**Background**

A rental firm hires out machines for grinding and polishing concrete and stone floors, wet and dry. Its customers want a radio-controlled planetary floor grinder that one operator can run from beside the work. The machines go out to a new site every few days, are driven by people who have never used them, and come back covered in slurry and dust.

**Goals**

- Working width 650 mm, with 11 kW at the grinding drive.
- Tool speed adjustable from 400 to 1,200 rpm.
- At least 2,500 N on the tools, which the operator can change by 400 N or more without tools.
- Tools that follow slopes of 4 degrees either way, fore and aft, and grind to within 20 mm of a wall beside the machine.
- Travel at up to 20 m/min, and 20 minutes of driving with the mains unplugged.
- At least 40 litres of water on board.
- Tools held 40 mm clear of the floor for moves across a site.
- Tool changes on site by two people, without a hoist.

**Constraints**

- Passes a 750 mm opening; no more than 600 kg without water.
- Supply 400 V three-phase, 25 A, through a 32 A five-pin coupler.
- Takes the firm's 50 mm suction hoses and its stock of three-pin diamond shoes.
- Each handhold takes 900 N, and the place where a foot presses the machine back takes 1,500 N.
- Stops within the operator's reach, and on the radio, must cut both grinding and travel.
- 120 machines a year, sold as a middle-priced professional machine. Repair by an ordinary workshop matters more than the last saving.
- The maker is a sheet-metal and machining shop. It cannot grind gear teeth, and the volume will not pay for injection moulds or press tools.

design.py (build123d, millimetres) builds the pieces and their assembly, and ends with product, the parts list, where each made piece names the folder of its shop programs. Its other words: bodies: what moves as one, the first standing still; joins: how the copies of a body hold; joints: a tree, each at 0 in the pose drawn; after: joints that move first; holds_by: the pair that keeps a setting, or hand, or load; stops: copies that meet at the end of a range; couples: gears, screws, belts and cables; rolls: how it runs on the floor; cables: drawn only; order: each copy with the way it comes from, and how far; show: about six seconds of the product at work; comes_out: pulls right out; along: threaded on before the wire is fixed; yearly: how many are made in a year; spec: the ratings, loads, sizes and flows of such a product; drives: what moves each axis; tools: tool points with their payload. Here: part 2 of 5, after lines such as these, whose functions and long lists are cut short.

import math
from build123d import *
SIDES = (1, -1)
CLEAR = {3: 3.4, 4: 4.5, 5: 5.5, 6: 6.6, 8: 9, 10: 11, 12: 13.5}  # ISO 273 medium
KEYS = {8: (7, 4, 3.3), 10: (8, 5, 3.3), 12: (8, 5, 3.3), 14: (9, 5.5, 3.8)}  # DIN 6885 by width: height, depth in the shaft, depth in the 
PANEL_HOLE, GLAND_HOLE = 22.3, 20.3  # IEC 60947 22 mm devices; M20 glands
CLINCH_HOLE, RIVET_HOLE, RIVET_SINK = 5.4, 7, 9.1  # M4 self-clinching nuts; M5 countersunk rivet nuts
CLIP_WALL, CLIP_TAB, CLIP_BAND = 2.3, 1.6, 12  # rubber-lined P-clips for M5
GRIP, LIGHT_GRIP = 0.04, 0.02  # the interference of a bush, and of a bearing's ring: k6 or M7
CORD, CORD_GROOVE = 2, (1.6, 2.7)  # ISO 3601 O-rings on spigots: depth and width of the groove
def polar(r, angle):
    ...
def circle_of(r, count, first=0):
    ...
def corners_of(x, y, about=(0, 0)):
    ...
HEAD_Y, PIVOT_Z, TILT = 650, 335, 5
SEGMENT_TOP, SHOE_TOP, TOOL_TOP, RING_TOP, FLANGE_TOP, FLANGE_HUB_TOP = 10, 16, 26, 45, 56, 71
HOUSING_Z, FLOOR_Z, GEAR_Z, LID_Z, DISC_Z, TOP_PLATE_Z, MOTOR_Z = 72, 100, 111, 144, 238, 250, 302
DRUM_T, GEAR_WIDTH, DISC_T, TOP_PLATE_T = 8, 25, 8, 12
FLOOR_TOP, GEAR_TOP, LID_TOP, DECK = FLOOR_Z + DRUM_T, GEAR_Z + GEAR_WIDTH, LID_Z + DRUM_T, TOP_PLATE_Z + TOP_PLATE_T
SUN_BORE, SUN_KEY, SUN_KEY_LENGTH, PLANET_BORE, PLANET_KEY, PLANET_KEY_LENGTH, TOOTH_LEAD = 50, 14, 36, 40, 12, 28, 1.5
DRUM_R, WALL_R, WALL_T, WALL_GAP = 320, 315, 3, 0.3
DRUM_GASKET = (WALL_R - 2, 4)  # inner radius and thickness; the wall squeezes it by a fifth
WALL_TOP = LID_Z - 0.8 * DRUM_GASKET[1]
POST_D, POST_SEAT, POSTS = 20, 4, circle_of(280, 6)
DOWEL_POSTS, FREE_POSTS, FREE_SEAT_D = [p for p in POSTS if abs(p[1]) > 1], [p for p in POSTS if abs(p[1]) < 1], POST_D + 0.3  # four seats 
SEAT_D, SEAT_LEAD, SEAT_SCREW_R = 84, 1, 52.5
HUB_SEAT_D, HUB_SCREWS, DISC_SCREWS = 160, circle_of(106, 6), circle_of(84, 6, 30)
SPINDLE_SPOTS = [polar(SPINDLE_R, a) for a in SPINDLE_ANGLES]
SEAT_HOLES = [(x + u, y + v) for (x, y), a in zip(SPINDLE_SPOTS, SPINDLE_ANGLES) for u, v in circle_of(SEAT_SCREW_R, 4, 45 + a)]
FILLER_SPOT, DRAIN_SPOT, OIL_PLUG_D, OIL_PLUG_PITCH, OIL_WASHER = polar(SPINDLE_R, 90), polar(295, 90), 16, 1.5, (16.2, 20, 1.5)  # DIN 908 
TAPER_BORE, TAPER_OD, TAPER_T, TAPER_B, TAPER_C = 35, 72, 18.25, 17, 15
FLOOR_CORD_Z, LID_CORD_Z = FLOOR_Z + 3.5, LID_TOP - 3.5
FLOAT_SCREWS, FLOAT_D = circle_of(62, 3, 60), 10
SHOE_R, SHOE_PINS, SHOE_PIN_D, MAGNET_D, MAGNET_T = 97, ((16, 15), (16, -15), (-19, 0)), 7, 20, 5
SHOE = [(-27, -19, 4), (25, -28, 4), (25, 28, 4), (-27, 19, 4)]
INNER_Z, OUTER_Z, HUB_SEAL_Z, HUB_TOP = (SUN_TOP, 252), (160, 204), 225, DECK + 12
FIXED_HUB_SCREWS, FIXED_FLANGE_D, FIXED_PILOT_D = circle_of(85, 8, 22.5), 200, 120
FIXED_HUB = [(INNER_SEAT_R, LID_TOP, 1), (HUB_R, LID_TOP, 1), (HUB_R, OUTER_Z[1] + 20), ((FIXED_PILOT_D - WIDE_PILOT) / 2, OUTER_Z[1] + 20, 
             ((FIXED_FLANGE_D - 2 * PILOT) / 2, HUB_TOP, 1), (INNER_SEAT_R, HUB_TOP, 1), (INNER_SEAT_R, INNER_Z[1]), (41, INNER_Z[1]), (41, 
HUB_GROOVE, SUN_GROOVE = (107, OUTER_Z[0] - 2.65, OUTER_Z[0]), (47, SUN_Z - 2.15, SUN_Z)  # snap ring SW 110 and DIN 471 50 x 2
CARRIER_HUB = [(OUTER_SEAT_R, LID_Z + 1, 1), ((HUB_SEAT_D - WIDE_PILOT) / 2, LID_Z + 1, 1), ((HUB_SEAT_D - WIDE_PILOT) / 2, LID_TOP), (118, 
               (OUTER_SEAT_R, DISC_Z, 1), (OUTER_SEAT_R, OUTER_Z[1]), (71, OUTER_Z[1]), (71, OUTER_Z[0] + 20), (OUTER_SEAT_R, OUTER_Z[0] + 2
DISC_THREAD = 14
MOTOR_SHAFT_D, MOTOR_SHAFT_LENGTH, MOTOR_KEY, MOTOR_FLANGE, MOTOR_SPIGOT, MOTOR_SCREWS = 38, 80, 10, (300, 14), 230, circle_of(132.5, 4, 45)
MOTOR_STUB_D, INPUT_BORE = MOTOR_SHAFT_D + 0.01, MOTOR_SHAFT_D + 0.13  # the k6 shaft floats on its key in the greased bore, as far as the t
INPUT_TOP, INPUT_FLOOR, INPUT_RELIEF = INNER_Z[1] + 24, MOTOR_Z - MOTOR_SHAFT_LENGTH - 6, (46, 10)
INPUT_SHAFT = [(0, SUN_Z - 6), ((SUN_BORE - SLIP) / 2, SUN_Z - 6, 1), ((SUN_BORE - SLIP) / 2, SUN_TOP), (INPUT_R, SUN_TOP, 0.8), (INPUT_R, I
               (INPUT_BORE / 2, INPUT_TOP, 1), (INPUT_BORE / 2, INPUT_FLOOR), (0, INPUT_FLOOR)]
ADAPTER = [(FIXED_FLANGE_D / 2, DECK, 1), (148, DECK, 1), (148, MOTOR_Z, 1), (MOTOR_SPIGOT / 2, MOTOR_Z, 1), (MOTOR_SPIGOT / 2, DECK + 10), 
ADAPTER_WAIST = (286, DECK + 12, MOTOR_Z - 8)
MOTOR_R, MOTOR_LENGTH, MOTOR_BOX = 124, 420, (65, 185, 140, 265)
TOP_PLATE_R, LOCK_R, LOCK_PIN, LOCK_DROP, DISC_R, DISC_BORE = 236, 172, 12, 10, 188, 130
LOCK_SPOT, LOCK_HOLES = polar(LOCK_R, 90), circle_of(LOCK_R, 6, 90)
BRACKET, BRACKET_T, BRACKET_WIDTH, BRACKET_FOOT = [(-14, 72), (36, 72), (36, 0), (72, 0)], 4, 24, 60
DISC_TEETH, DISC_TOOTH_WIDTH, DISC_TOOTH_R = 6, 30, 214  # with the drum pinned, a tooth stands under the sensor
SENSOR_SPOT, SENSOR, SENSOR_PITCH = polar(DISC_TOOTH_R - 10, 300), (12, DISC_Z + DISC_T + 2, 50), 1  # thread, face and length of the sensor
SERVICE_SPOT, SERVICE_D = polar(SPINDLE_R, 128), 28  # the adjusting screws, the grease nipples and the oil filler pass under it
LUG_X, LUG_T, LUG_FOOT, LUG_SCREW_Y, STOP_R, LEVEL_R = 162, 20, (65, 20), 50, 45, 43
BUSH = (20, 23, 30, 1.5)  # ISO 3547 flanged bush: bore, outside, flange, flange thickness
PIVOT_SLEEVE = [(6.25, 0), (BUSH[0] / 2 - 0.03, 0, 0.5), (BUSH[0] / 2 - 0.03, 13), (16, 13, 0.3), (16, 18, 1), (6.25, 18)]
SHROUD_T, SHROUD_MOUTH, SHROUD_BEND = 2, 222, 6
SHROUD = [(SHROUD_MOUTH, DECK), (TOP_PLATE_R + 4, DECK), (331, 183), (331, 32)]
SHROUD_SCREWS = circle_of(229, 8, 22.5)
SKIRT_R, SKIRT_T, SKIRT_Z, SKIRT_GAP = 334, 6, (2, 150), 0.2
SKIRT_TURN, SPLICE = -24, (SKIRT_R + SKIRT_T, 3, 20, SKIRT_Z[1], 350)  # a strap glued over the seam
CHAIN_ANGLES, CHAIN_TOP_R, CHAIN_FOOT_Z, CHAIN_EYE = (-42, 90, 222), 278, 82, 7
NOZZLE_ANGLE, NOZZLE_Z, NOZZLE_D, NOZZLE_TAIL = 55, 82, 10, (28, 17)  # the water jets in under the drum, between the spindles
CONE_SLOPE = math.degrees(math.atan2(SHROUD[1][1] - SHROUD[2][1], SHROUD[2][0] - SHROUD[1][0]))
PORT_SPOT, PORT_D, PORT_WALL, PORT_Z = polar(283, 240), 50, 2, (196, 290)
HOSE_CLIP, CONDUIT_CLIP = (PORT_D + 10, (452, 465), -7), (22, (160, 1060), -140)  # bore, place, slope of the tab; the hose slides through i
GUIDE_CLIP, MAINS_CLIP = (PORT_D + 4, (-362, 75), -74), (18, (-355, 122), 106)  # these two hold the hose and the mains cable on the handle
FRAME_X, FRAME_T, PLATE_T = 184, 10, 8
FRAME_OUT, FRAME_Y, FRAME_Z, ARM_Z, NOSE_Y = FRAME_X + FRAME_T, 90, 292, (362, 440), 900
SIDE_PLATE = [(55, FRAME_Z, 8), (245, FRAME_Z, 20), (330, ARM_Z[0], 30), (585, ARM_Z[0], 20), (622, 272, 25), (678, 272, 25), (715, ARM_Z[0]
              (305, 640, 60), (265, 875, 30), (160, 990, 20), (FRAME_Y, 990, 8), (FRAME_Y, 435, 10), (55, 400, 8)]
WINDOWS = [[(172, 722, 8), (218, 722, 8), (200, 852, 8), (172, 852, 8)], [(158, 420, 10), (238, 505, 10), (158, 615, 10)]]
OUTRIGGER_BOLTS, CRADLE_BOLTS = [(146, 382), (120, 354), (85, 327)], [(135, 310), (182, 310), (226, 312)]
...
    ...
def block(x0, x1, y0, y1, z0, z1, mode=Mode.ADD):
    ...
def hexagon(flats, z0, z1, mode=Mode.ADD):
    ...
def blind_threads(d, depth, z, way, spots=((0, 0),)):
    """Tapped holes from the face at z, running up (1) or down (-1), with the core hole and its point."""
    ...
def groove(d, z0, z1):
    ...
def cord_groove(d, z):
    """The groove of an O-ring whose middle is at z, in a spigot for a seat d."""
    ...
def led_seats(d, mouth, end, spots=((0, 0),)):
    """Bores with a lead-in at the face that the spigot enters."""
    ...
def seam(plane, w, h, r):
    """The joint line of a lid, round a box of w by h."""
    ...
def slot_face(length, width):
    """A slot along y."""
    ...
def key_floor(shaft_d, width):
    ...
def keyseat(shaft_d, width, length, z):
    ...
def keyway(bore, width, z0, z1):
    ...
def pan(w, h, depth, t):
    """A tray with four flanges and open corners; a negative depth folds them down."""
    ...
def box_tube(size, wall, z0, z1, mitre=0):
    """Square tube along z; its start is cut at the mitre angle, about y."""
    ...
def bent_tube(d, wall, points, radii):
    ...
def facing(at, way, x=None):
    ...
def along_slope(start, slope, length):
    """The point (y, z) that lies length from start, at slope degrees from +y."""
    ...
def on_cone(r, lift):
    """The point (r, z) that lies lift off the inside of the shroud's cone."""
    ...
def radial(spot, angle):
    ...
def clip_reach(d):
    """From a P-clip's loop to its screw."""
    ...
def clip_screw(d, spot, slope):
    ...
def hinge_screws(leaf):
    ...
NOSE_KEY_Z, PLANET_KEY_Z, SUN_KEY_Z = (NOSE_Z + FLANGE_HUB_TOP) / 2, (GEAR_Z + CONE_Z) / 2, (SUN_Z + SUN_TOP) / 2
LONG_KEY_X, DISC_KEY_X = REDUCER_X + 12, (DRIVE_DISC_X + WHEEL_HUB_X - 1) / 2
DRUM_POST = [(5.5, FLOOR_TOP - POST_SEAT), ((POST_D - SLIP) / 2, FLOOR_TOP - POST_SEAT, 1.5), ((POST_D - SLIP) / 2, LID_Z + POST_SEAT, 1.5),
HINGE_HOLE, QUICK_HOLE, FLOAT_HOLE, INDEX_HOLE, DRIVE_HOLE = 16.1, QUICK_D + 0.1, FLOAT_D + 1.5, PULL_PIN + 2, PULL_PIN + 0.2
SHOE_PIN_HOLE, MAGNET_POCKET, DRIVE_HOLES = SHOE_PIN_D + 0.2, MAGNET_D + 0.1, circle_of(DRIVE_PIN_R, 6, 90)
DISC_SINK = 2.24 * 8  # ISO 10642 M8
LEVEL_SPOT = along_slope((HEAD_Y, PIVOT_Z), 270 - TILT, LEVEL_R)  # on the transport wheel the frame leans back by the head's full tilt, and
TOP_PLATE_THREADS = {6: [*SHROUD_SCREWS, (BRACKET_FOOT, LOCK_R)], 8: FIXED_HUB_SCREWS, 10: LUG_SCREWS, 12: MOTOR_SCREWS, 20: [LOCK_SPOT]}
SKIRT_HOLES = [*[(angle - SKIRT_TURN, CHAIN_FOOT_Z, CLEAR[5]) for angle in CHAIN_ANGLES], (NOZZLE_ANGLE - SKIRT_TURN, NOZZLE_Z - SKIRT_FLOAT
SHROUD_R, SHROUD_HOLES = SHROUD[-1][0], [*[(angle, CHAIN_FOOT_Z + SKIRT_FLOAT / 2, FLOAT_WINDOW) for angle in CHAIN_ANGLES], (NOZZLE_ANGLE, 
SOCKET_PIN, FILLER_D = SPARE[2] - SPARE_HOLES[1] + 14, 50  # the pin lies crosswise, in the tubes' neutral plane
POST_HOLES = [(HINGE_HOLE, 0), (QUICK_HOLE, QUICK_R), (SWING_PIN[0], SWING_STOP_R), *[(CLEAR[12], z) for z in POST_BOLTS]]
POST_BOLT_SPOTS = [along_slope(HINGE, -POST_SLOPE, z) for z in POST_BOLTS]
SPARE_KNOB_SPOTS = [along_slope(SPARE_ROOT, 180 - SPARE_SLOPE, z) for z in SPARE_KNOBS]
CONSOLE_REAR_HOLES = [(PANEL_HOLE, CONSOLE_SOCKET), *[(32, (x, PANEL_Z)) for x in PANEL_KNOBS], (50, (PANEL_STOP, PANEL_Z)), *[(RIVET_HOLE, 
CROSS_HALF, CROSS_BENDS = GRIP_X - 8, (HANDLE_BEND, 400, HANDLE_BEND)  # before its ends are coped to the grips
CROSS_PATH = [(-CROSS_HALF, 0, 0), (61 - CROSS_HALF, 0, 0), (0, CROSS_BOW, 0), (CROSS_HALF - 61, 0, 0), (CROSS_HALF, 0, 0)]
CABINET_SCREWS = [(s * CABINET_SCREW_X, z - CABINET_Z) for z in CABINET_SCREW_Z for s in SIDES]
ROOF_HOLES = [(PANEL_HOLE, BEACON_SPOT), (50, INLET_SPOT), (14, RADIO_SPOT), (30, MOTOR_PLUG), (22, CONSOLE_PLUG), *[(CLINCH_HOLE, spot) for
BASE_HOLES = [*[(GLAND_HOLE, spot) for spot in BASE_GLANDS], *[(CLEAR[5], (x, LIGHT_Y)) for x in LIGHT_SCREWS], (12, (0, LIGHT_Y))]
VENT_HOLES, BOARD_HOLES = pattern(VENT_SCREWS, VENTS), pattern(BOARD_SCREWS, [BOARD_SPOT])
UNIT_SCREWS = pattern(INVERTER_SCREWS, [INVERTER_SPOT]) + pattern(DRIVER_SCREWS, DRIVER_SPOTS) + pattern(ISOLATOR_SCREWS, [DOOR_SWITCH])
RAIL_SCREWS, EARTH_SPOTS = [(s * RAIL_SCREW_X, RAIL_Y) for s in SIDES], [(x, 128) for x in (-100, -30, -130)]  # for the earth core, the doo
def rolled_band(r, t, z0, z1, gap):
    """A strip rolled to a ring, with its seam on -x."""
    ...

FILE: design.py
def make_drum_wall():
    with BuildPart() as wall:
        rolled_band(WALL_R, WALL_T, FLOOR_TOP, WALL_TOP, WALL_GAP)
    return wall.part


def make_drum_gasket():
    r, t = DRUM_GASKET
    with BuildPart() as gasket:
        rounds(2 * DRUM_R, LID_Z - t, LID_Z)
        holes(2 * r, LID_Z - t, LID_Z)
    return gasket.part


def make_drum_lid():
    with BuildPart() as lid:
        rounds(2 * DRUM_R, LID_Z, LID_TOP)
        led_seats(HUB_SEAT_D, LID_TOP, LID_Z)
        led_seats(SEAT_D, LID_TOP, LID_Z, SPINDLE_SPOTS)
        holes(OIL_PLUG_D, LID_Z, LID_TOP, [FILLER_SPOT])
        holes(8, LID_Z, LID_TOP, [*SEAT_HOLES, *HUB_SCREWS])
        holes(CLEAR[10], LID_Z, LID_TOP, POSTS)
        holes(POST_D, LID_Z, LID_Z + POST_SEAT, DOWEL_POSTS)
        holes(FREE_SEAT_D, LID_Z, LID_Z + POST_SEAT, FREE_POSTS)
    return lid.part


def make_drum_post():
    with BuildPart() as post:
        revolve(half_section(DRUM_POST), Axis.Z)
    return post.part


def make_carrier_hub():
    with BuildPart() as hub:
        revolve(half_section(CARRIER_HUB), Axis.Z)
        groove(*cord_groove(HUB_SEAT_D, LID_CORD_Z))
        holes(CLEAR[8], LID_TOP, DISC_Z, HUB_SCREWS)
        blind_threads(8, DISC_THREAD, DISC_Z, -1, DISC_SCREWS)
    return hub.part


def make_lock_disc():
    with BuildPart() as disc:
        rounds(2 * DISC_R, DISC_Z, DISC_Z + DISC_T)
        tooth = Pos(DISC_TOOTH_R / 2, 0, DISC_Z) * rounded_box(DISC_TOOTH_R, DISC_TOOTH_WIDTH, 4)
        extrude([Rot(0, 0, 360 * k / DISC_TEETH) * tooth for k in range(DISC_TEETH)], DISC_T)
        fillet([edge for edge in disc.edges().filter_by(Axis.Z) if abs(math.hypot(edge.center().X, edge.center().Y) - DISC_R) < 0.1], 4)
        holes(DISC_BORE, DISC_Z, DISC_Z + DISC_T)
        holes(LOCK_PIN + 0.5, DISC_Z, DISC_Z + DISC_T, LOCK_HOLES)
        with Locations(*[(x, y, DISC_Z + DISC_T) for x, y in DISC_SCREWS]):
            CounterSinkHole(CLEAR[8] / 2, DISC_SINK / 2, DISC_T, 90)
    return disc.part


def make_fixed_hub():
    with BuildPart() as hub:
        revolve(half_section(FIXED_HUB), Axis.Z)
        groove(*HUB_GROOVE)
        holes(CLEAR[8], DECK, HUB_TOP, FIXED_HUB_SCREWS)
    return hub.part


def make_input_shaft():
    with BuildPart() as shaft:
        revolve(half_section(INPUT_SHAFT), Axis.Z)
        groove(*SUN_GROOVE)
        holes(INPUT_RELIEF[0], INPUT_FLOOR, INPUT_FLOOR + INPUT_RELIEF[1])
        keyway(MOTOR_SHAFT_D, MOTOR_KEY, INPUT_FLOOR + INPUT_RELIEF[1], INPUT_TOP)
        keyseat(SUN_BORE, SUN_KEY, SUN_KEY_LENGTH, SUN_KEY_Z)
    return shaft.part


def make_top_plate():
    with BuildPart() as plate:
        rounds(2 * TOP_PLATE_R, TOP_PLATE_Z, DECK)
        holes(FIXED_PILOT_D, TOP_PLATE_Z, DECK)
        holes(SERVICE_D, TOP_PLATE_Z, DECK, [SERVICE_SPOT])
        holes(SENSOR[0], TOP_PLATE_Z, DECK, [SENSOR_SPOT])
        for d, spots in TOP_PLATE_THREADS.items():
            holes(d, TOP_PLATE_Z, DECK, spots)
    return plate.part


def make_motor_adapter():
    with BuildPart() as adapter:
        revolve(half_section(ADAPTER), Axis.Z)
        groove(*ADAPTER_WAIST)
        holes(CLEAR[12], DECK, MOTOR_Z, MOTOR_SCREWS)
    return adapter.part


def make_pivot_lug():
    half, foot = LUG_FOOT
    low = DECK - PIVOT_Z
    with BuildPart() as lug:
        extrude(outline([(-half, low), (half, low), (half, low + foot, 3), (32, low + foot, 8), (26, STOP_R + 16, 14), (-26, STOP_R + 16, 14), (-32, low + foot, 8), (-half, low + foot, 3)]), LUG_T)
        holes(12, 0, LUG_T)
        holes(10, 0, LUG_T, [(0, STOP_R)])
        holes(INDEX_HOLE, 0, LUG_T, [(0, -LEVEL_R)])
        for s in SIDES:
            cross_hole(CLEAR[10], (s * LUG_SCREW_Y, low, LUG_T / 2), (s * LUG_SCREW_Y, low + foot, LUG_T / 2))
    return lug.part


def make_pivot_sleeve():
    with BuildPart() as sleeve:
        revolve(half_section(PIVOT_SLEEVE), Axis.Z)
    return sleeve.part


def make_stop_bracket():
    with BuildPart() as bracket:
        extrude(Plane.XZ * folded(BRACKET, BRACKET_T, BRACKET_T + 1), BRACKET_WIDTH / 2, both=True)
        holes(8, BRACKET[0][1], BRACKET[0][1] + BRACKET_T)
        holes(CLEAR[6], 0, BRACKET_T, [(BRACKET_FOOT, 0)])
    return bracket.part


def make_shroud():
    with BuildPart() as shroud:
        revolve(Plane.XZ * folded(SHROUD, SHROUD_T, SHROUD_BEND), Axis.Z)
        holes(CLEAR[6], DECK - 1, DECK + 3, SHROUD_SCREWS)
        holes(PORT_D, SHROUD[2][1], DECK, [PORT_SPOT])
        for angle in CHAIN_ANGLES:
            cross_hole(CLEAR[5], radial(on_cone(CHAIN_TOP_R, -2), angle), radial(on_cone(CHAIN_TOP_R, 4), angle))
        for angle, z, d in SHROUD_HOLES:
            cross_hole(d, radial((SHROUD_R - 2, z), angle), radial((SHROUD_R + SHROUD_T + 2, z), angle))
    return shroud.part


def make_suction_port():
    with BuildPart() as port:
        rounds(PORT_D, *PORT_Z)
        holes(PORT_D - 2 * PORT_WALL, *PORT_Z)
    return port.part


def make_skirt():
    with BuildPart() as skirt:
        rolled_band(SKIRT_R, SKIRT_T, *SKIRT_Z, SKIRT_GAP)
        for angle, z, d in SKIRT_HOLES:
            cross_hole(d, radial((SKIRT_R - 2, z), angle), radial((SKIRT_R + SKIRT_T + 2, z), angle))
    return skirt.part


def make_skirt_splice():
    with BuildPart() as splice:
        rolled_band(*SPLICE)
    return splice.part


# Frame: upright plates are drawn with the machine's y and z as their x and y

def make_side_plate():
    slot_y, slot_z = polar(STOP_R, 90 - TILT)
    with BuildPart() as plate:
        extrude(outline(SIDE_PLATE), FRAME_T)
        extrude([outline(window) for window in WINDOWS], FRAME_T, mode=Mode.SUBTRACT)
        extrude(Pos(HEAD_Y, PIVOT_Z + slot_z) * Rot(0, 0, 90) * slot_face(2 * slot_y + 16, 16.6), FRAME_T, mode=Mode.SUBTRACT)
        holes(BUSH[1], 0, FRAME_T, [(HEAD_Y, PIVOT_Z)])
        holes(BOSS_PILOT, 0, FRAME_T, [BALLAST_PIVOT])
        holes(20, 0, FRAME_T, [LEVEL_SPOT])
        holes(10, 0, FRAME_T, OUTRIGGER_BOLTS + CRADLE_BOLTS)
        holes(CLEAR[8], 0, FRAME_T, HOLDER_BOLTS + REST_BOLTS)
        holes(5, 0, FRAME_T, [clip_screw(*HOSE_CLIP)])
    return plate.part


def make_bridge():
    with BuildPart() as bridge:
        block(-FRAME_X, FRAME_X, FRAME_Y, BRIDGE_END, 0, BRIDGE_T)
        holes(10, 0, BRIDGE_T, FOOT_SCREWS)
        holes(16, 0, BRIDGE_T, EYE_SPOTS)
    return bridge.part


def make_cross_strap():
    with BuildPart() as strap:
        block(-FRAME_X, FRAME_X, 0, STRAP_HEIGHT, 0, PLATE_T)
        holes(8, 0, PLATE_T, [(s * CABINET_SCREW_X, CABINET_SCREW_Z[0] - STRAP_Z[0]) for s in SIDES])
    return strap.part


def make_tank_shelf():
    plan = [(FRAME_X, FRAME_Y), (FRAME_X, TANK_Y[1] - 25), (TANK_NOSE - 15, TANK_Y[2] - 20), (TANK_NOSE - 15, SHELF_END + 1)]
    with BuildPart() as shelf:
        extrude(Plane.YZ * folded([(FRAME_Y, 0), (SHELF_END + 8, 0), (SHELF_END + 8, SHELF_LIP)], SHELF_T, SHELF_T + 1), FRAME_X, both=True)
        extrude(outline([*plan[:3], (plan[3][0], SHELF_END + 9), (-plan[3][0], SHELF_END + 9), *[(-x, y) for x, y in plan[2::-1]]]), SHELF_LIP, mode=Mode.INTERSECT)
    return shelf.part


def make_nose():
    with BuildPart() as nose:
        extrude(folded(NOSE, NOSE_T, NOSE_BEND), ARM_Z[1] - ARM_Z[0])
    return nose.part


def make_eye_boss():
    d, height = EYE_BOSS
    with BuildPart() as boss:
        rounds(d, 0, height)
        blind_threads(16, EYE_THREAD, height, -1)
    return boss.part


def make_wheel_socket():
    size, wall, length = SOCKET
    with BuildPart() as socket:
        box_tube(size, wall, 0, length, SOCKET_SLOPE)
        cross_hole(QUICK_HOLE, (0, -size, SOCKET_PIN), (0, size, SOCKET_PIN))
    return socket.part


def make_ballast_boss():
    with BuildPart() as boss:
        revolve(half_section(BOSS), Axis.Z)
        blind_threads(10, BOSS_THREAD, BOSS[-1][1], -1)
        holes(INDEX_HOLE, FRAME_OUT, ARM_X, circle_of(INDEX_R, 2))
    return boss.part


def make_buffer_ledge():
    with BuildPart() as ledge:
        extrude(outline([(0, -LEDGE[1] / 2), (LEDGE[0], -LEDGE[1] / 2, 12), (LEDGE[0], LEDGE[1] / 2, 12), (0, LEDGE[1] / 2)]), LEDGE_T)
        holes(BUFFER_STUD[0], 0, LEDGE_T, [(BUFFER_X - FRAME_OUT, s * BUFFER_Y) for s in SIDES])
    return ledge.part


def make_outrigger():
    with BuildPart() as outrigger:
        extrude(outline(OUTRIGGER), PLATE_T)
        holes(CLEAR[10], 0, PLATE_T, [*OUTRIGGER_BOLTS, BAR_SPOT])
    return outrigger.part


def make_foot_bar():
    with BuildPart() as bar:
        rounds(BAR_D, -OUTRIGGER_X, OUTRIGGER_X)
        for s in SIDES:
            blind_threads(10, BAR_THREAD, s * OUTRIGGER_X, -s)
        for z in TREAD_SLOTS:
            keyseat(BAR_D, *TREAD_SLOT, z)
    return bar.part


def make_foot_peg():
    with BuildPart() as peg:
        revolve(half_section(PEG), Axis.Z)
        for rib in PEG_GROOVES:
            groove(*rib)
    return peg.part


def tank_body(inset):
    """The tank's outside, or its room if inset is the wall."""
    plan = [(TANK_HALF, TANK_Y[0]), (TANK_HALF, TANK_Y[1]), (TANK_NOSE, TANK_Y[2]), (-TANK_NOSE, TANK_Y[2]), (-TANK_HALF, TANK_Y[1]), (-TANK_HALF, TANK_Y[0])]
    side = [(0, TANK_Z[0]), (TANK_Y[2] + 20, TANK_Z[0]), (TANK_Y[2] + 20, TANK_BROW[1]), (TANK_BROW[0], TANK_Z[1]), (0, TANK_Z[1])]
    with BuildPart() as body:
        extrude(outline(beside([(0, TANK_Y[0]), *plan, (0, TANK_Y[0])], inset)[1:-1]), TANK_Z[1])
        extrude(Plane.YZ * outline(beside(side, inset)), TANK_HALF + 1, both=True, mode=Mode.INTERSECT)
        fillet(body.edges(), TANK_ROUND - inset)
        rounds(NECK[0] - 2 * inset, TANK_Z[1] - 15, NECK[2] - inset, [(0, NECK[1])])
        fillet([e for e in body.edges().filter_by(GeomType.CIRCLE) if abs(e.radius - NECK[0] / 2 + inset) < 0.01 and e.center().Z < TANK_Z[1] + 1], TANK_WALL + inset)
        fillet(body.edges().sort_by(Axis.Z)[-1], 6 - inset)
        for z in TANK_RIBS:
            cross_hole(TANK_RIB[0] + 2 * inset, (-TANK_HALF, TANK_Y[0] - TANK_RIB[1], z), (TANK_HALF, TANK_Y[0] - TANK_RIB[1], z))
    return body.part


def make_tank():
    with BuildPart() as tank:
        add(tank_body(0))
        add(tank_body(TANK_WALL), mode=Mode.SUBTRACT)
        holes(FILLER_D, TANK_Z[1], NECK[2], [(0, NECK[1])])
        cross_hole(TAP_D, (TAP_SPOT[0], TANK_Y[2] - 10, TAP_SPOT[1]), (TAP_SPOT[0], TANK_Y[2] + 1, TAP_SPOT[1]))
    return tank.part


# Wheel drives: turned pieces stand along z at their distance from the machine's middle

def make_drive_cradle():
    with BuildPart() as cradle:
        extrude(Plane.XZ * folded([(-OUTRIGGER_X, 420), (-OUTRIGGER_X, CRADLE_Z), (OUTRIGGER_X, CRADLE_Z), (OUTRIGGER_X, 420)], PLATE_T, CRADLE_BEND), 300, both=True)
        extrude(Plane.YZ * outline(CRADLE), OUTRIGGER_X + 1, both=True, mode=Mode.INTERSECT)
        for d, spots in ((REDUCER_PILOT + 0.5, [(0, TYRE_R)]), (CLEAR[8], [(y, TYRE_R + z) for y, z in REDUCER_SCREWS]), (CLEAR[10], OUTRIGGER_BOLTS + CRADLE_BOLTS)):
            for y, z in spots:
                cross_hole(d, (-OUTRIGGER_X, y, z), (OUTRIGGER_X, y, z))
    return cradle.part


def make_cradle_shim():
    with BuildPart() as shim:
        extrude(outline(CRADLE_SHIM), SHIM_T)
        holes(CLEAR[10] + 1, 0, SHIM_T, OUTRIGGER_BOLTS + CRADLE_BOLTS)
    return shim.part

def make_tray_rail():
    size, length = TRAY_RAIL
    with BuildPart() as rail:
        Box(size, size, length)
        for s in SIDES:
            cross_hole(8, (TRAY_BOLT_X - TRAY_RAIL_X, -size, s * TRAY_BOLT_Y), (TRAY_BOLT_X - TRAY_RAIL_X, size, s * TRAY_BOLT_Y))
    return rail.part


def make_battery_tray():
    with BuildPart() as tray:
        extrude(rounded_box(*TRAY, 8, (0, BATTERY_Y)), TRAY_T)
        holes(CLEAR[8], 0, TRAY_T, [(0, BATTERY_Y), *TRAY_BOLTS])
    return tray.part


def make_battery_nest():
    with BuildPart() as nest:
        extrude(rounded_box(*TRAY, 8, (0, BATTERY_Y)), TRAY_T)
        extrude(rounded_box(*NEST_WINDOW, 5, (0, BATTERY_Y)), TRAY_T, mode=Mode.SUBTRACT)
        holes(CLEAR[8], 0, TRAY_T, TRAY_BOLTS)
    return nest.part


def make_battery_clamp():
    with BuildPart() as clamp:
        extrude(rounded_box(200, 40, 8), TRAY_T)
        holes(CLEAR[8], 0, TRAY_T)
    return clamp.part


def make_axle():
    with BuildPart() as axle:
        revolve(half_section(AXLE), Axis.Z)
        blind_threads(10, AXLE_THREAD, AXLE[0][1], 1)
        blind_threads(10, AXLE_THREAD, AXLE[-1][1], -1)
        keyseat(AXLE_D, AXLE_KEY, LONG_KEY, LONG_KEY_X)
        keyseat(AXLE_D, AXLE_KEY, DISC_KEY, DISC_KEY_X)
    return axle.part


def make_drive_disc():
    with BuildPart() as disc:
        revolve(half_section(DRIVE_DISC), Axis.Z)
        keyway(AXLE_D, AXLE_KEY, DRIVE_DISC_X, WHEEL_HUB_X)
        holes(DRIVE_HOLE, DRIVE_DISC_X, WHEEL_HUB_X, DRIVE_HOLES)
    return disc.part


def make_wheel_hub():
    with BuildPart() as hub:
        revolve(half_section(WHEEL_HUB), Axis.Z)
        blind_threads(8, RIM_THREAD, WHEEL_FLANGE_X, -1, RIM_BOLTS)
        holes(20, WHEEL_HUB_X, WHEEL_FLANGE_X, [(0, DRIVE_PIN_R)])
    return hub.part


def make_hub_spacer():
    with BuildPart() as spacer:
        revolve(half_section(HUB_SPACER), Axis.Z)
    return spacer.part


# Ballast, drawn about its pivot

def make_ballast_arm():
    with BuildPart() as arm:
        with BuildSketch():
            with Locations((WEIGHT_BOLTS[1][0] / 2, 0)):
                SlotCenterToCenter(WEIGHT_BOLTS[1][0], 2 * ARM_HALF)
        extrude(amount=ARM_T)
        holes(BUSH[1], 0, ARM_T)
        holes(20, 0, ARM_T, [(INDEX_R, 0)])
        holes(10, 0, ARM_T, WEIGHT_BOLTS)
    return arm.part


def make_ballast_weight():
    with BuildPart() as weight:
        extrude(outline(WEIGHT), WEIGHT_T)
        holes(CLEAR[10], 0, WEIGHT_T, WEIGHT_BOLTS)
    return weight.part


def make_pivot_washer():
    with BuildPart() as washer:
        revolve(half_section(PIVOT_WASHER), Axis.Z)
    return washer.part


# Post, handle and console

def make_post_foot():
    with BuildPart() as foot:
        extrude(rounded_box(2 * FOOT_HALF, FOOT_Y[1] - FOOT_Y[0], 8, (0, sum(FOOT_Y) / 2)), FOOT_T)
        holes(CLEAR[10], 0, FOOT_T, FOOT_SCREWS)
    return foot.part


def make_post_cheek():
    with BuildPart() as cheek:
        extrude(outline(POST_CHEEK), PLATE_T)
        holes(CLEAR[12], 0, PLATE_T, POST_BOLT_SPOTS)
        holes(5, 0, PLATE_T, [clip_screw(*CONDUIT_CLIP)])
    return cheek.part


def make_post():
    with BuildPart() as post:
        box_tube(*POST, *POST_RUN)
        for d, z in POST_HOLES:
            cross_hole(d, (-POST[0], 0, z), (POST[0], 0, z))
    return post.part


def make_post_sleeve():
    outside, wall, length = POST_SLEEVE
    with BuildPart() as sleeve:
        rounds(outside, 0, length)
        holes(outside - 2 * wall, 0, length)
    return sleeve.part


def make_handle_cheek():
    pin, (high, low) = -POST_SLOPE - DECK_SLOPE, HANDLE_SWING
    with BuildPart() as cheek:
        rounds(2 * CHEEK_R, 0, PLATE_T)
        extrude(outline([(0, -DECK_T), (-200, -DECK_T), (-200, -30, 8), polar(CHEEK_R, 257)]), PLATE_T)
        for s, end in zip(SIDES, HANDLE_SWING):
            extrude(Rot(0, 0, pin - end) * outline([(p[0], s * p[1], *p[2:]) for p in SWING_TOOTH]), PLATE_T)
        holes(HINGE_HOLE, 0, PLATE_T)
        holes(QUICK_HOLE, 0, PLATE_T, [polar(QUICK_R, pin - high - k * HANDLE_STEP) for k in range(round((low - high) / HANDLE_STEP) + 1)])
    return cheek.part


def make_hose_bracket():
    with BuildPart() as bracket:
        extrude(outline(HOSE_BRACKET), PLATE_T)
        holes(5, 0, PLATE_T, [clip_screw(*GUIDE_CLIP), clip_screw(*MAINS_CLIP)])
    return bracket.part


def make_handle_deck():
    with BuildPart() as deck:
        extrude(outline([*HANDLE_DECK, *[(-x, y, r) for x, y, r in HANDLE_DECK[::-1]]]), -DECK_T)
        holes(CLEAR[5], -DECK_T, 0, CONSOLE_SCREWS)
        holes(GLAND_HOLE, -DECK_T, 0, DECK_GLANDS)
    return deck.part


def handle_path(side):
    """The corners of a handle bar's centre line, measured from the hinge."""
    under = [(side * x, *along_slope(polar(y, DECK_SLOPE), DECK_SLOPE - 90, DECK_T + HANDLE_D / 2)) for x, y in HANDLE_UNDER]
    return [*under, (side * GRIP_X, *KNEE), (side * GRIP_X, *along_slope(KNEE, GRIP_SLOPE, -GRIP_LENGTH))]


def make_right_handle_bar():
    with BuildPart() as bar:
        bent_tube(HANDLE_D, HANDLE_WALL, handle_path(1), 3 * [HANDLE_BEND])
    return bar.part


def make_left_handle_bar():
    with BuildPart() as bar:
        add(make_right_handle_bar())
        mirror(about=Plane.YZ, mode=Mode.REPLACE)
    return bar.part


def make_cross_bar():
    with BuildPart() as bar:
        bent_tube(CROSS_D, CROSS_WALL, CROSS_PATH, CROSS_BENDS)
        for s in SIDES:
            cross_hole(HANDLE_D, (s * GRIP_X, -CROSS_D, 0), (s * GRIP_X, CROSS_D, 0))
    return bar.part


def make_stop_plate():
    with BuildPart() as plate:
        extrude(rounded_box(*STOP_PLATE[:2], 6), STOP_PLATE[2])
        holes(CLEAR[4], 0, STOP_PLATE[2], STOP_SCREWS)
    return plate.part


def console_plane(y, lean=DECK_SLOPE):
    """A plane across the sloping deck, looking to the rear; at the deck's slope it stands upright."""
    return Plane((0, y, 0), x_dir=(1, 0, 0), z_dir=(0, *polar(-1, -lean)))


def console_section(y, lean, w, low, high):
    right = [(w, 0), (0.97 * w, 0.48 * low), (0.89 * w, 0.86 * low), (0.7 * w, low + 0.15 * (high - low)), (0.46 * w, low + 0.42 * (high - low)), (0.25 * w, low + 0.86 * (high - low))]
    hood = Edge.make_spline([*right, (0, high), *[(-x, z) for x, z in right[::-1]]], parameters=list(range(13)))
    return console_plane(y, lean) * Wire([hood, Edge.make_line((-w, 0), (w, 0))])


def console_body(inset):
    """The console's outside, or its room if inset is the wall."""
    skin = Solid.make_loft([console_section(*section) for section in CONSOLE])
    cup = [(0, CUP_FLOOR - inset), (CUP_R[0] + inset, CUP_FLOOR - inset, CONSOLE_ROUND + inset), (CUP_R[1] + inset, 170), (0, 170)]
    with BuildPart() as body:
        add(skin.offset_3d([], -inset) if inset else skin)
        fillet(body.edges(), CONSOLE_ROUND - inset)
        revolve(Pos(*CUP_SPOT) * (Plane.XZ * outline(cup)), Axis((*CUP_SPOT, 0), (0, 0, 1)), mode=Mode.SUBTRACT)
        fillet(body.edges().filter_by(GeomType.BSPLINE).sort_by_distance((*CUP_SPOT, 120))[0], CONSOLE_ROUND - inset)
    return body.part


def make_console():
    rear = console_plane(CONSOLE[0][0])
    with BuildPart() as console:
        add(console_body(0))
        add(console_body(CONSOLE_WALL), mode=Mode.SUBTRACT)
        for d, spots in CONSOLE_FLOOR_HOLES:
            holes(d, 0, CONSOLE_WALL + 0.5, spots)
        for d, (x, z) in CONSOLE_REAR_HOLES:
            cross_hole(d, rear.from_local_coords((x, z, 1)), rear.from_local_coords((x, z, -CONSOLE_WALL - 0.5)))
        with Locations(*[Pos(x, y) * Rot(180, 0, 0) for x, y in CONSOLE_SCREWS], *[rear.location * Pos(x, PANEL_Z + z) for x, z in PANEL_SCREWS]):
            Cone(RIVET_SINK / 2 - 2, RIVET_SINK / 2 + 2, 4, mode=Mode.SUBTRACT)
    return console.part


def make_console_panel():
    with BuildPart() as panel:
        extrude(rounded_box(*PANEL[:2], 6), PANEL[2])
        holes(PANEL_HOLE, 0, PANEL[2], [(x, 0) for x in (*PANEL_KNOBS, PANEL_STOP)])
        holes(CLEAR[5], 0, PANEL[2], PANEL_SCREWS)
    return panel.part


# Transport wheel

def make_transport_arm():
    size, wall, length = SPARE
    with BuildPart() as arm:
        box_tube(size, wall, 0, length, SPARE_SLOPE)
        for d, spots in ((CLEAR[8], SPARE_KNOBS), (QUICK_HOLE, SPARE_HOLES)):
            for z in spots:
                cross_hole(d, (0, -size, z), (0, size, z))
        cross_hole(QUICK_HOLE, (-size, 0, SPARE_PIN), (size, 0, SPARE_PIN))
    return arm.part


def make_arm_end_plate():
    with BuildPart() as plate:
        extrude(rounded_box(*END_PLATE, 6), PLATE_T)
    return plate.part


def make_castor_pad():
    back = SPARE_ROOT[0] + PLATE_T - CASTOR_Y
    with BuildPart() as pad:
        extrude(outline([(END_PLATE[0] / 2, back), (56, -68, 10), (56, 70, 10), (-56, 70, 10), (-56, -68, 10), (-END_PLATE[0] / 2, back)]), PAD_T)
        holes(8, 0, PAD_T, CASTOR_BOLTS)
    return pad.part


def make_arm_holder():
    with BuildPart() as holder:
        extrude(outline(HOLDER), PLATE_T)
        holes(8, 0, PLATE_T, HOLDER_BOLTS + SPARE_KNOB_SPOTS)
    return holder.part


def make_wheel_rest():
    with BuildPart() as rest:
        extrude(Plane.XZ * folded([(0, 400), (0, REST_TOP), (-56, REST_TOP)], PLATE_T, CRADLE_BEND), 900, both=True)
        extrude(Plane.YZ * outline(REST), 60, both=True, mode=Mode.INTERSECT)
        for y, z in REST_BOLTS:
            cross_hole(8, (0, y, z), (-PLATE_T, y, z))
    return rest.part


# Cabinet, drawn lying on its back

def make_cabinet():
    w, h, depth = CABINET
    with BuildPart() as cabinet:
        pan(w, h, depth, CABINET_T)
        holes(CLEAR[8], 0, CABINET_T, CABINET_SCREWS)
        for s, wall_holes in ((1, ROOF_HOLES), (-1, BASE_HOLES)):
            for d, (x, y) in wall_holes:
                cross_hole(d, (x, s * h / 2, FRAME_Y - y), (x, s * (h / 2 - CABINET_T), FRAME_Y - y))
        for d, (y, z) in [(PANEL_HOLE, BREATHER_SPOT), *[(CLINCH_HOLE, spot) for spot in hinge_screws(HINGE_LEAF[0])]]:
            cross_hole(d, (w / 2, z - CABINET_Z, FRAME_Y - y), (w / 2 - CABINET_T, z - CABINET_Z, FRAME_Y - y))
    return cabinet.part


def make_cabinet_rim():
    with BuildPart() as rim:
        extrude(rounded_box(CABINET[0] - 2 * CABINET_T, CABINET[1] - 2 * CABINET_T, 1), CABINET_T)
        extrude(rounded_box(CABINET[0] - 2 * RIM_WIDTH, CABINET[1] - 2 * RIM_WIDTH, 3), CABINET_T, mode=Mode.SUBTRACT)
    return rim.part


def make_door_gasket():
    with BuildPart() as gasket:
        extrude(rounded_box(*CABINET[:2], 2), GASKET[1])
        extrude(rounded_box(CABINET[0] - 2 * GASKET[0], CABINET[1] - 2 * GASKET[0], 4), GASKET[1], mode=Mode.SUBTRACT)
    return gasket.part


def make_door():
    w, h, _ = CABINET
    with BuildPart() as door:
        pan(w, h, -DOOR_DEPTH, CABINET_T)
        extrude([rounded_box(VENT_CUT, VENT_CUT, 4, spot) for spot in VENTS], -CABINET_T, mode=Mode.SUBTRACT)
        holes(CLEAR[4], -CABINET_T, 0, VENT_HOLES)
        holes(PANEL_HOLE, -CABINET_T, 0, [DOOR_LAMP, DOOR_STOP, DOOR_RESET, DOOR_SWITCH, DOOR_LOCK])
        for y, z in hinge_screws(HINGE_LEAF[1]):
            cross_hole(CLINCH_HOLE, (w / 2, z - CABINET_Z, DOOR_Y - y), (w / 2 - CABINET_T, z - CABINET_Z, DOOR_Y - y))
    return door.part


def make_mounting_plate():
    with BuildPart() as plate:
        extrude(rounded_box(*MOUNT[:2], 8), -MOUNT[2])
        holes(CLEAR[8], -MOUNT[2], 0, MOUNT_STUDS)
        holes(5, -MOUNT[2], 0, UNIT_SCREWS + RAIL_SCREWS + EARTH_SPOTS)
        holes(3, -MOUNT[2], 0, BOARD_HOLES)
    return plate.part


def make_controller_board():
    with BuildPart() as board:
        block(-BOARD[0] / 2, BOARD[0] / 2, -BOARD[1] / 2, BOARD[1] / 2, 0, BOARD[2])
        holes(3.2, 0, BOARD[2], BOARD_SCREWS)
    return board.part


# Standard parts

def hex_socket(flats, top, depth):
    hexagon(flats, top - depth, top, Mode.SUBTRACT)


def shank(d, length):
    revolve(half_section([(0, 0), (d / 2, 0), (d / 2, -length, min(0.6, 0.12 * d)), (0, -length)]), Axis.Z)


def hex_head(flats, height):
    hexagon(flats, 0, height)
    revolve(half_section([(flats / 2, height), (flats, height), (flats, height - 0.4 * flats)]), Axis.Z, mode=Mode.SUBTRACT)


def make_cap_screw(d, length):
    head, key = {3: (5.5, 2.5), 4: (7, 3), 5: (8.5, 4), 6: (10, 5), 8: (13, 6), 10: (16, 8), 12: (18, 10)}[d]
    with BuildPart() as screw:
        revolve(half_section([(0, 0), (head / 2, 0), (head / 2, d, 0.09 * d), (0, d)]), Axis.Z)
        hex_socket(key, d, 0.55 * d)
        shank(d, length)
    return screw.part


def make_hex_bolt(d, length):
    with BuildPart() as bolt:
        hex_head(*{6: (10, 4), 8: (13, 5.3), 10: (16, 6.4), 12: (18, 7.5), 16: (24, 10)}[d])
        shank(d, length)
    return bolt.part


def make_button_screw(d, length):
    head, key = {4: (7.6, 2.5), 5: (9.5, 3), 6: (10.5, 4), 8: (14, 5), 10: (17.5, 6)}[d]
    with BuildPart() as screw:
        revolve(half_section([(0, 0), (head / 2, 0), (head / 2, 0.08 * d), (0.44 * head, 0.24 * d), (0.22 * head, 0.55 * d), (0, 0.55 * d)]), Axis.Z)
        hex_socket(key, 0.55 * d, 0.35 * d)
        shank(d, length)
    return screw.part


def make_sunk_screw(d, length):
    with BuildPart() as screw:
        revolve(half_section([(0, 0), (1.12 * d, 0), (d / 2, -0.62 * d), (d / 2, -length, 0.8), (0, -length)]), Axis.Z)
        hex_socket(5, 0, 3.5)
    return screw.part


def make_set_screw(d, length):
    with BuildPart() as screw:
        shank(d, length)
        hex_socket(d / 2, 0, 0.8 * d)
    return screw.part


def make_float_screw():
    r, length = FLOAT_D / 2 - 0.02, FLANGE_TOP - TOOL_TOP
    with BuildPart() as screw:
        revolve(half_section([(0, 7), (8, 7, 0.8), (8, 0), (r, 0), (r, -length, 0.3), (0, -length)]), Axis.Z)
        hex_socket(5, 7, 4.2)
        shank(8, length + 13)
    return screw.part


def make_clinch_nut():
    with BuildPart() as nut:
        rounds(7.9, 0, 2)
        rounds(CLINCH_HOLE, -0.9, 0)
        holes(4, -0.9, 2)
    return nut.part


def make_rivet_nut():
    """As set: its neck is folded to a collar behind the wall."""
    r, back = RIVET_HOLE / 2 - 0.05, -CONSOLE_WALL
    with BuildPart() as nut:
        revolve(half_section([(2.5, -12.3), (r, -12.3, 0.4), (r, back - 1.4), (4.7, back - 1.4), (4.7, back), (r, back), (r, r - RIVET_SINK / 2), (RIVET_SINK / 2, 0), (2.8, 0), (2.8, -7), (2.5, -7)]), Axis.Z)
    return nut.part


def make_p_clip(d):
    r, reach = d / 2 + CLIP_WALL, clip_reach(d)
    with BuildPart() as clip:
        rod(2 * r, (0, -CLIP_BAND / 2, r), (0, CLIP_BAND / 2, r))
        extrude(outline([(-2, -CLIP_BAND / 2), (reach + 6, -CLIP_BAND / 2, 4), (reach + 6, CLIP_BAND / 2, 4), (-2, CLIP_BAND / 2)]), CLIP_TAB)
        cross_hole(d, (0, -CLIP_BAND, r), (0, CLIP_BAND, r))
        holes(5.3, 0, CLIP_TAB, [(reach, 0)])
    return clip.part


def make_service_plug():
    with BuildPart() as plug:
        revolve(half_section([(0, 3), (16.5, 3, 1), (16.5, 0), (SERVICE_D / 2 + 0.4, 0), (SERVICE_D / 2 + 0.4, -10, 1.5), (10, -10), (10, 0), (0, 0)]), Axis.Z)
    return plug.part


def make_nut(d, flats, height, collar=0):
    with BuildPart() as nut:
        hex_head(flats, height)
        if collar:
            revolve(half_section([(0, height), (0.46 * flats, height), (0.4 * flats, height + collar), (0, height + collar)]), Axis.Z)
        holes(d, 0, height + collar)
    return nut.part


def make_ring(bore, outside, height):
    with BuildPart() as ring:
        rounds(outside, 0, height)
        holes(bore, 0, height)
    return ring.part


def make_o_ring(seat_d):
    """Stretched a little onto its groove."""
    with BuildPart() as ring:
        Torus((seat_d - CORD_GROOVE[0]) / 2, CORD / 2)
    return ring.part


def make_oil_plug(head, length):
    with BuildPart() as plug:
        revolve(half_section([(0, 0), (10.5, 0), (10.5, head, 0.5), (0, head)]), Axis.Z)
        shank(OIL_PLUG_D, length)
        hex_socket(8, head, 7.5)
    return plug.part


def make_magnet():
    with BuildPart() as magnet:
        rounds(MAGNET_D, 0, MAGNET_T)
    return magnet.part


def make_key(width, length):
    with BuildPart() as key:
        extrude(slot_face(length, width), KEYS[width][0])
    return key.part


def make_circlip(bore, width, thickness):
    with BuildPart() as clip:
        rounds(bore + 2 * width, 0, thickness)
        holes(bore, 0, thickness)
        block(0, bore, -3, 3, 0, thickness, Mode.SUBTRACT)
        holes(0.4 * width, 0, thickness, [(bore / 2 + 0.45 * width, s * (3 + 0.5 * width)) for s in SIDES])
    return clip.part


def race(r, width, play):
    return [(r, 0.3 * width + play), (r - 2, 0.3 * width + play), (r - 2, 0.7 * width - play), (r, 0.7 * width - play)]


def make_inner_ring(bore, outside, width):
    r = bore / 2 + 0.15 * (outside - bore)
    with BuildPart() as ring:
        revolve(half_section([(bore / 2, 0, 0.5), (r, 0), *race(r, width, 0), (r, width), (bore / 2, width, 0.5)]), Axis.Z)
    return ring.part


def make_outer_ring(bore, outside, width):
    r, lip = bore / 2 + 0.15 * (outside - bore) + 0.05, outside / 2 - 0.13 * (outside - bore)
    with BuildPart() as ring:
        revolve(half_section([(r, 0.8), (lip, 0.8), (lip, 0), (outside / 2, 0, 0.5), (outside / 2, width, 0.5), (lip, width), (lip, width - 0.8), (r, width - 0.8), *race(r, width, 0.03)[::-1]]), Axis.Z)
    return ring.part


def make_taper_cup():
    with BuildPart() as cup:
        revolve(half_section([(29, 0), (TAPER_OD / 2, 0, 1), (TAPER_OD / 2, TAPER_C), (32.7, TAPER_C)]), Axis.Z)
    return cup.part


def make_taper_cone():
    low = TAPER_T - TAPER_B
    with BuildPart() as cone:
        revolve(half_section([(TAPER_BORE / 2, low), (22, low), (22, 2.5), (29.57, 2.5), (32.65, TAPER_C), (26, TAPER_C + 1), (26, TAPER_T), (TAPER_BORE / 2, TAPER_T, 1)]), Axis.Z)
    return cone.part


def make_shaft_seal(bore, outside, width):
    r, out = bore / 2, outside / 2
    with BuildPart() as seal:
        revolve(half_section([(r + 1, 0), (out, 0, 0.4), (out, width, 0.4), (out - 2, width), (out - 2, 2), (r + 3, 2), (r + 3, width - 1), (r + 1, width - 1), (r - 0.3, width - 2)]), Axis.Z)
    return seal.part


def make_flanged_bush():
    bore, outside, flange, t = BUSH
    with BuildPart() as bush:
        revolve(half_section([(bore / 2, t), (flange / 2, t), (flange / 2, 0), ((outside + GRIP) / 2, 0), ((outside + GRIP) / 2, -FRAME_T, 0.5), (bore / 2, -FRAME_T)]), Axis.Z)
    return bush.part


def make_eye_bolt():
    with BuildPart() as eye:
        with Locations(Pos(0, 0, 30.5) * Rot(0, 90, 0)):
            Torus(24.5, 7)
        revolve(half_section([(0, 0), (17.5, 0), (17.5, 5.4), (4, 12), (0, 12)]), Axis.Z)
        shank(16, 27)
    return eye.part


def make_nipple(thread, barb, height):
    with BuildPart() as nipple:
        hex_head(thread + 3, 6)
        revolve(half_section([(0, 6), (barb / 2 - 0.7, 6), (barb / 2 - 0.7, height - 6), (barb / 2, height - 5), (barb / 2 - 1, height), (0, height)]), Axis.Z)
        shank(thread, 7)
        holes(barb / 2, -7, height)
    return nipple.part


def make_water_nozzle():
    reach, z = NOZZLE_TAIL
    with BuildPart() as nozzle:
        hex_head(13, 5)
        revolve(half_section([(0, 5), (5.5, 5), (5.5, z + 5, 1.5), (0, z + 5)]), Axis.Z)
        rod(8, (0, 0, z), (reach, 0, z))
        shank(NOZZLE_D, 7)
        holes(5, -7, z + 3)
        cross_hole(5, (0, 0, z), (reach, 0, z))
    return nozzle.part


def make_buffer():
    with BuildPart() as buffer:
        revolve(half_section([(0, 0), (BUFFER[0] / 2, 0), (BUFFER[0] / 2, BUFFER[1], 2), (0, BUFFER[1])]), Axis.Z)
        shank(*BUFFER_STUD)
    return buffer.part


def make_pull_pin_body():
    with BuildPart() as body:
        hex_head(22, 10)
        shank(20, PULL_THREAD)
        holes(PULL_PIN + 0.06, -PULL_THREAD, 10)
    return body.part


def make_pull_pin():
    with BuildPart() as pin:
        revolve(half_section([(0, -PULL_THREAD - PULL_TRAVEL), (PULL_PIN / 2, -PULL_THREAD - PULL_TRAVEL, 1), (PULL_PIN / 2, 10), (10.2, 10), (10, 22), (16.5, 29), (16.5, 38, 3), (0, 42.3)]), Axis.Z)
    return pin.part


def make_quick_pin():
    with BuildPart() as pin:
        revolve(half_section([(0, -91), (QUICK_D / 2 - 0.02, -91, 1.5), (QUICK_D / 2 - 0.02, 0), (10, 0), (10, 5, 1), (6, 8), (6, 26), (11, 30), (11, 36, 2), (0, 36)]), Axis.Z)
    return pin.part


def make_star_knob():
    with BuildPart() as knob:
        rounds(40, 12, 26)
        holes(14, 12, 26, circle_of(23, 6))
        rounds(18, 0, 12)
        shank(8, SPARE[0] + 10)
    return knob.part


def make_tube_plug():
    with BuildPart() as plug:
        revolve(half_section([(0, -14), (HANDLE_D / 2 - HANDLE_WALL + 0.3, -14, 1), (HANDLE_D / 2 - HANDLE_WALL + 0.3, 0), (HANDLE_D / 2, 0), (HANDLE_D / 2, 5, 2.5), (0, 5)]), Axis.Z)
    return plug.part


def make_chain():
    top, foot = Vector(radial(on_cone(CHAIN_TOP_R, SHROUD_T + 6.5), 0)), Vector(SKIRT_R + SKIRT_T + 6.5, 0, CHAIN_FOOT_Z)
    down = Vector(radial(polar(1, -CONE_SLOPE), 0))
    knee = top + down * ((foot.X - top.X) / down.X)
    first, last = top + down * 6.5, foot + Vector(0, 0, 6.5)
    joints = [first + (knee - first) * (k / 3) for k in range(3)] + [knee + (last - knee) * (k / 4) for k in range(5)]
    eyes = [(radial(on_cone(CHAIN_TOP_R, SHROUD_T), 0), radial(on_cone(CHAIN_TOP_R, SHROUD_T + CHAIN_EYE), 0)), ((SKIRT_R + SKIRT_T, 0, CHAIN_FOOT_Z), (SKIRT_R + SKIRT_T + CHAIN_EYE, 0, CHAIN_FOOT_Z))]
    with BuildPart() as chain:
        for k, (a, b) in enumerate(zip(joints, joints[1:])):
            length = (b - a).length + 3
            link = slot_face(length, 11).cut(slot_face(length - 5.2, 5.8))
            extrude(facing((a + b) / 2, b - a, (0, 1, 0)) * Rot(0, 0, 90 * (k % 2)) * Rot(90, 0, 0) * link, 1.3, both=True)
        for start, end in eyes:
            rod(12, start, end)
            cross_hole(5.3, start, end)
    return chain.part


# Bought units

def make_diamond_shoe():
    with BuildPart() as shoe:
        extrude(Pos(0, 0, SEGMENT_TOP) * outline(SHOE), SHOE_TOP - SEGMENT_TOP)
        rounds(SHOE_PIN_D, SHOE_TOP, SHOE_TOP + 7, SHOE_PINS)
        for s in SIDES:
            block(-18, 22, s * 6, s * 18, 0, SEGMENT_TOP)
    return shoe.part


def make_motor_stator():
    half, front, low, high = MOTOR_BOX
    with BuildPart() as stator:
        revolve(half_section([(0, -4), (MOTOR_SPIGOT / 2 - 0.02, -4, 0.8), (MOTOR_SPIGOT / 2 - 0.02, 0), (MOTOR_FLANGE[0] / 2, 0), (MOTOR_FLANGE[0] / 2, MOTOR_FLANGE[1], 1), (96, MOTOR_FLANGE[1]), (96, 45), (105, 55),
                              (105, 295), (MOTOR_R, 295), (MOTOR_R, MOTOR_LENGTH - 28), (100, MOTOR_LENGTH), (0, MOTOR_LENGTH)]), Axis.Z)
        with Locations(*[Rot(0, 0, 11.25 * k) * Pos(MOTOR_R - 12, 0, 177) for k in range(32) if k % 8 != 4]):
            Box(22, 5, 236)
        extrude(Plane.XZ.offset(-90) * rounded_box(2 * half, high - low, 12, (0, (low + high) / 2)), 90 - front)
        rod(32, (half, front - 32, 200), (half + 22, front - 32, 200))
        seam(Plane.XZ.offset(18 - front).shift_origin((0, front - 18, (low + high) / 2)), 2 * half, high - low, 12)
        for x, z in corners_of(half - 11, (high - low) / 2 - 11, (0, (low + high) / 2)):
            rod(9, (x, front, z), (x, front + 2.5, z))
        for r in range(24, 96, 14):
            revolve(half_section([(r, MOTOR_LENGTH - 6), (r + 8, MOTOR_LENGTH - 6), (r + 8, MOTOR_LENGTH), (r, MOTOR_LENGTH)]), Axis.Z, mode=Mode.SUBTRACT)
        holes(14.5, 0, MOTOR_FLANGE[1], MOTOR_SCREWS)
        holes(MOTOR_STUB_D + 0.08, -4, 340)
        holes(131, 60, 280)
    return stator.part


def make_motor_rotor():
    r = MOTOR_STUB_D / 2
    with BuildPart() as rotor:
        revolve(half_section([(0, -MOTOR_SHAFT_LENGTH), (r, -MOTOR_SHAFT_LENGTH, 1), (r, 60.1), (65, 60.1), (65, 279.9), (r, 279.9), (r, 335), (0, 335)]), Axis.Z)
        extrude(Plane.YZ.offset(key_floor(MOTOR_SHAFT_D, MOTOR_KEY)) * Pos(0, -40) * slot_face(63, MOTOR_KEY), KEYS[MOTOR_KEY][0])
    return rotor.part

def make_drum_sensor():
    d, face, length = SENSOR
    with BuildPart() as sensor:
        revolve(half_section([(0, face), (d / 2, face, 0.6), (d / 2, face + length - 6), (4, face + length - 6), (4, face + length, 1), (0, face + length)]), Axis.Z)
    return sensor.part


def make_mode_plunger_body():
    with BuildPart() as body:
        rounds(20, DISC_Z + DISC_T + 1, DECK + 44)
        holes(LOCK_PIN + 0.06, DISC_Z, DECK + 44)
        split(bisect_by=Plane((0, 0, DECK + 38), z_dir=(0.55, 0.9, 1)), keep=Keep.BOTTOM)
    return body.part


def make_mode_lever():
    with BuildPart() as lever:
        revolve(half_section([(0, DISC_Z + DISC_T + 1), (LOCK_PIN / 2, DISC_Z + DISC_T + 1, 1), (LOCK_PIN / 2, DECK + 62, 1), (0, DECK + 62)]), Axis.Z)
        extrude(Plane.XZ * outline([(0, DECK + 47), (-48, DECK + 45, 4), (-48, DECK + 61, 4), (0, DECK + 59)]), 4, both=True)
    return lever.part
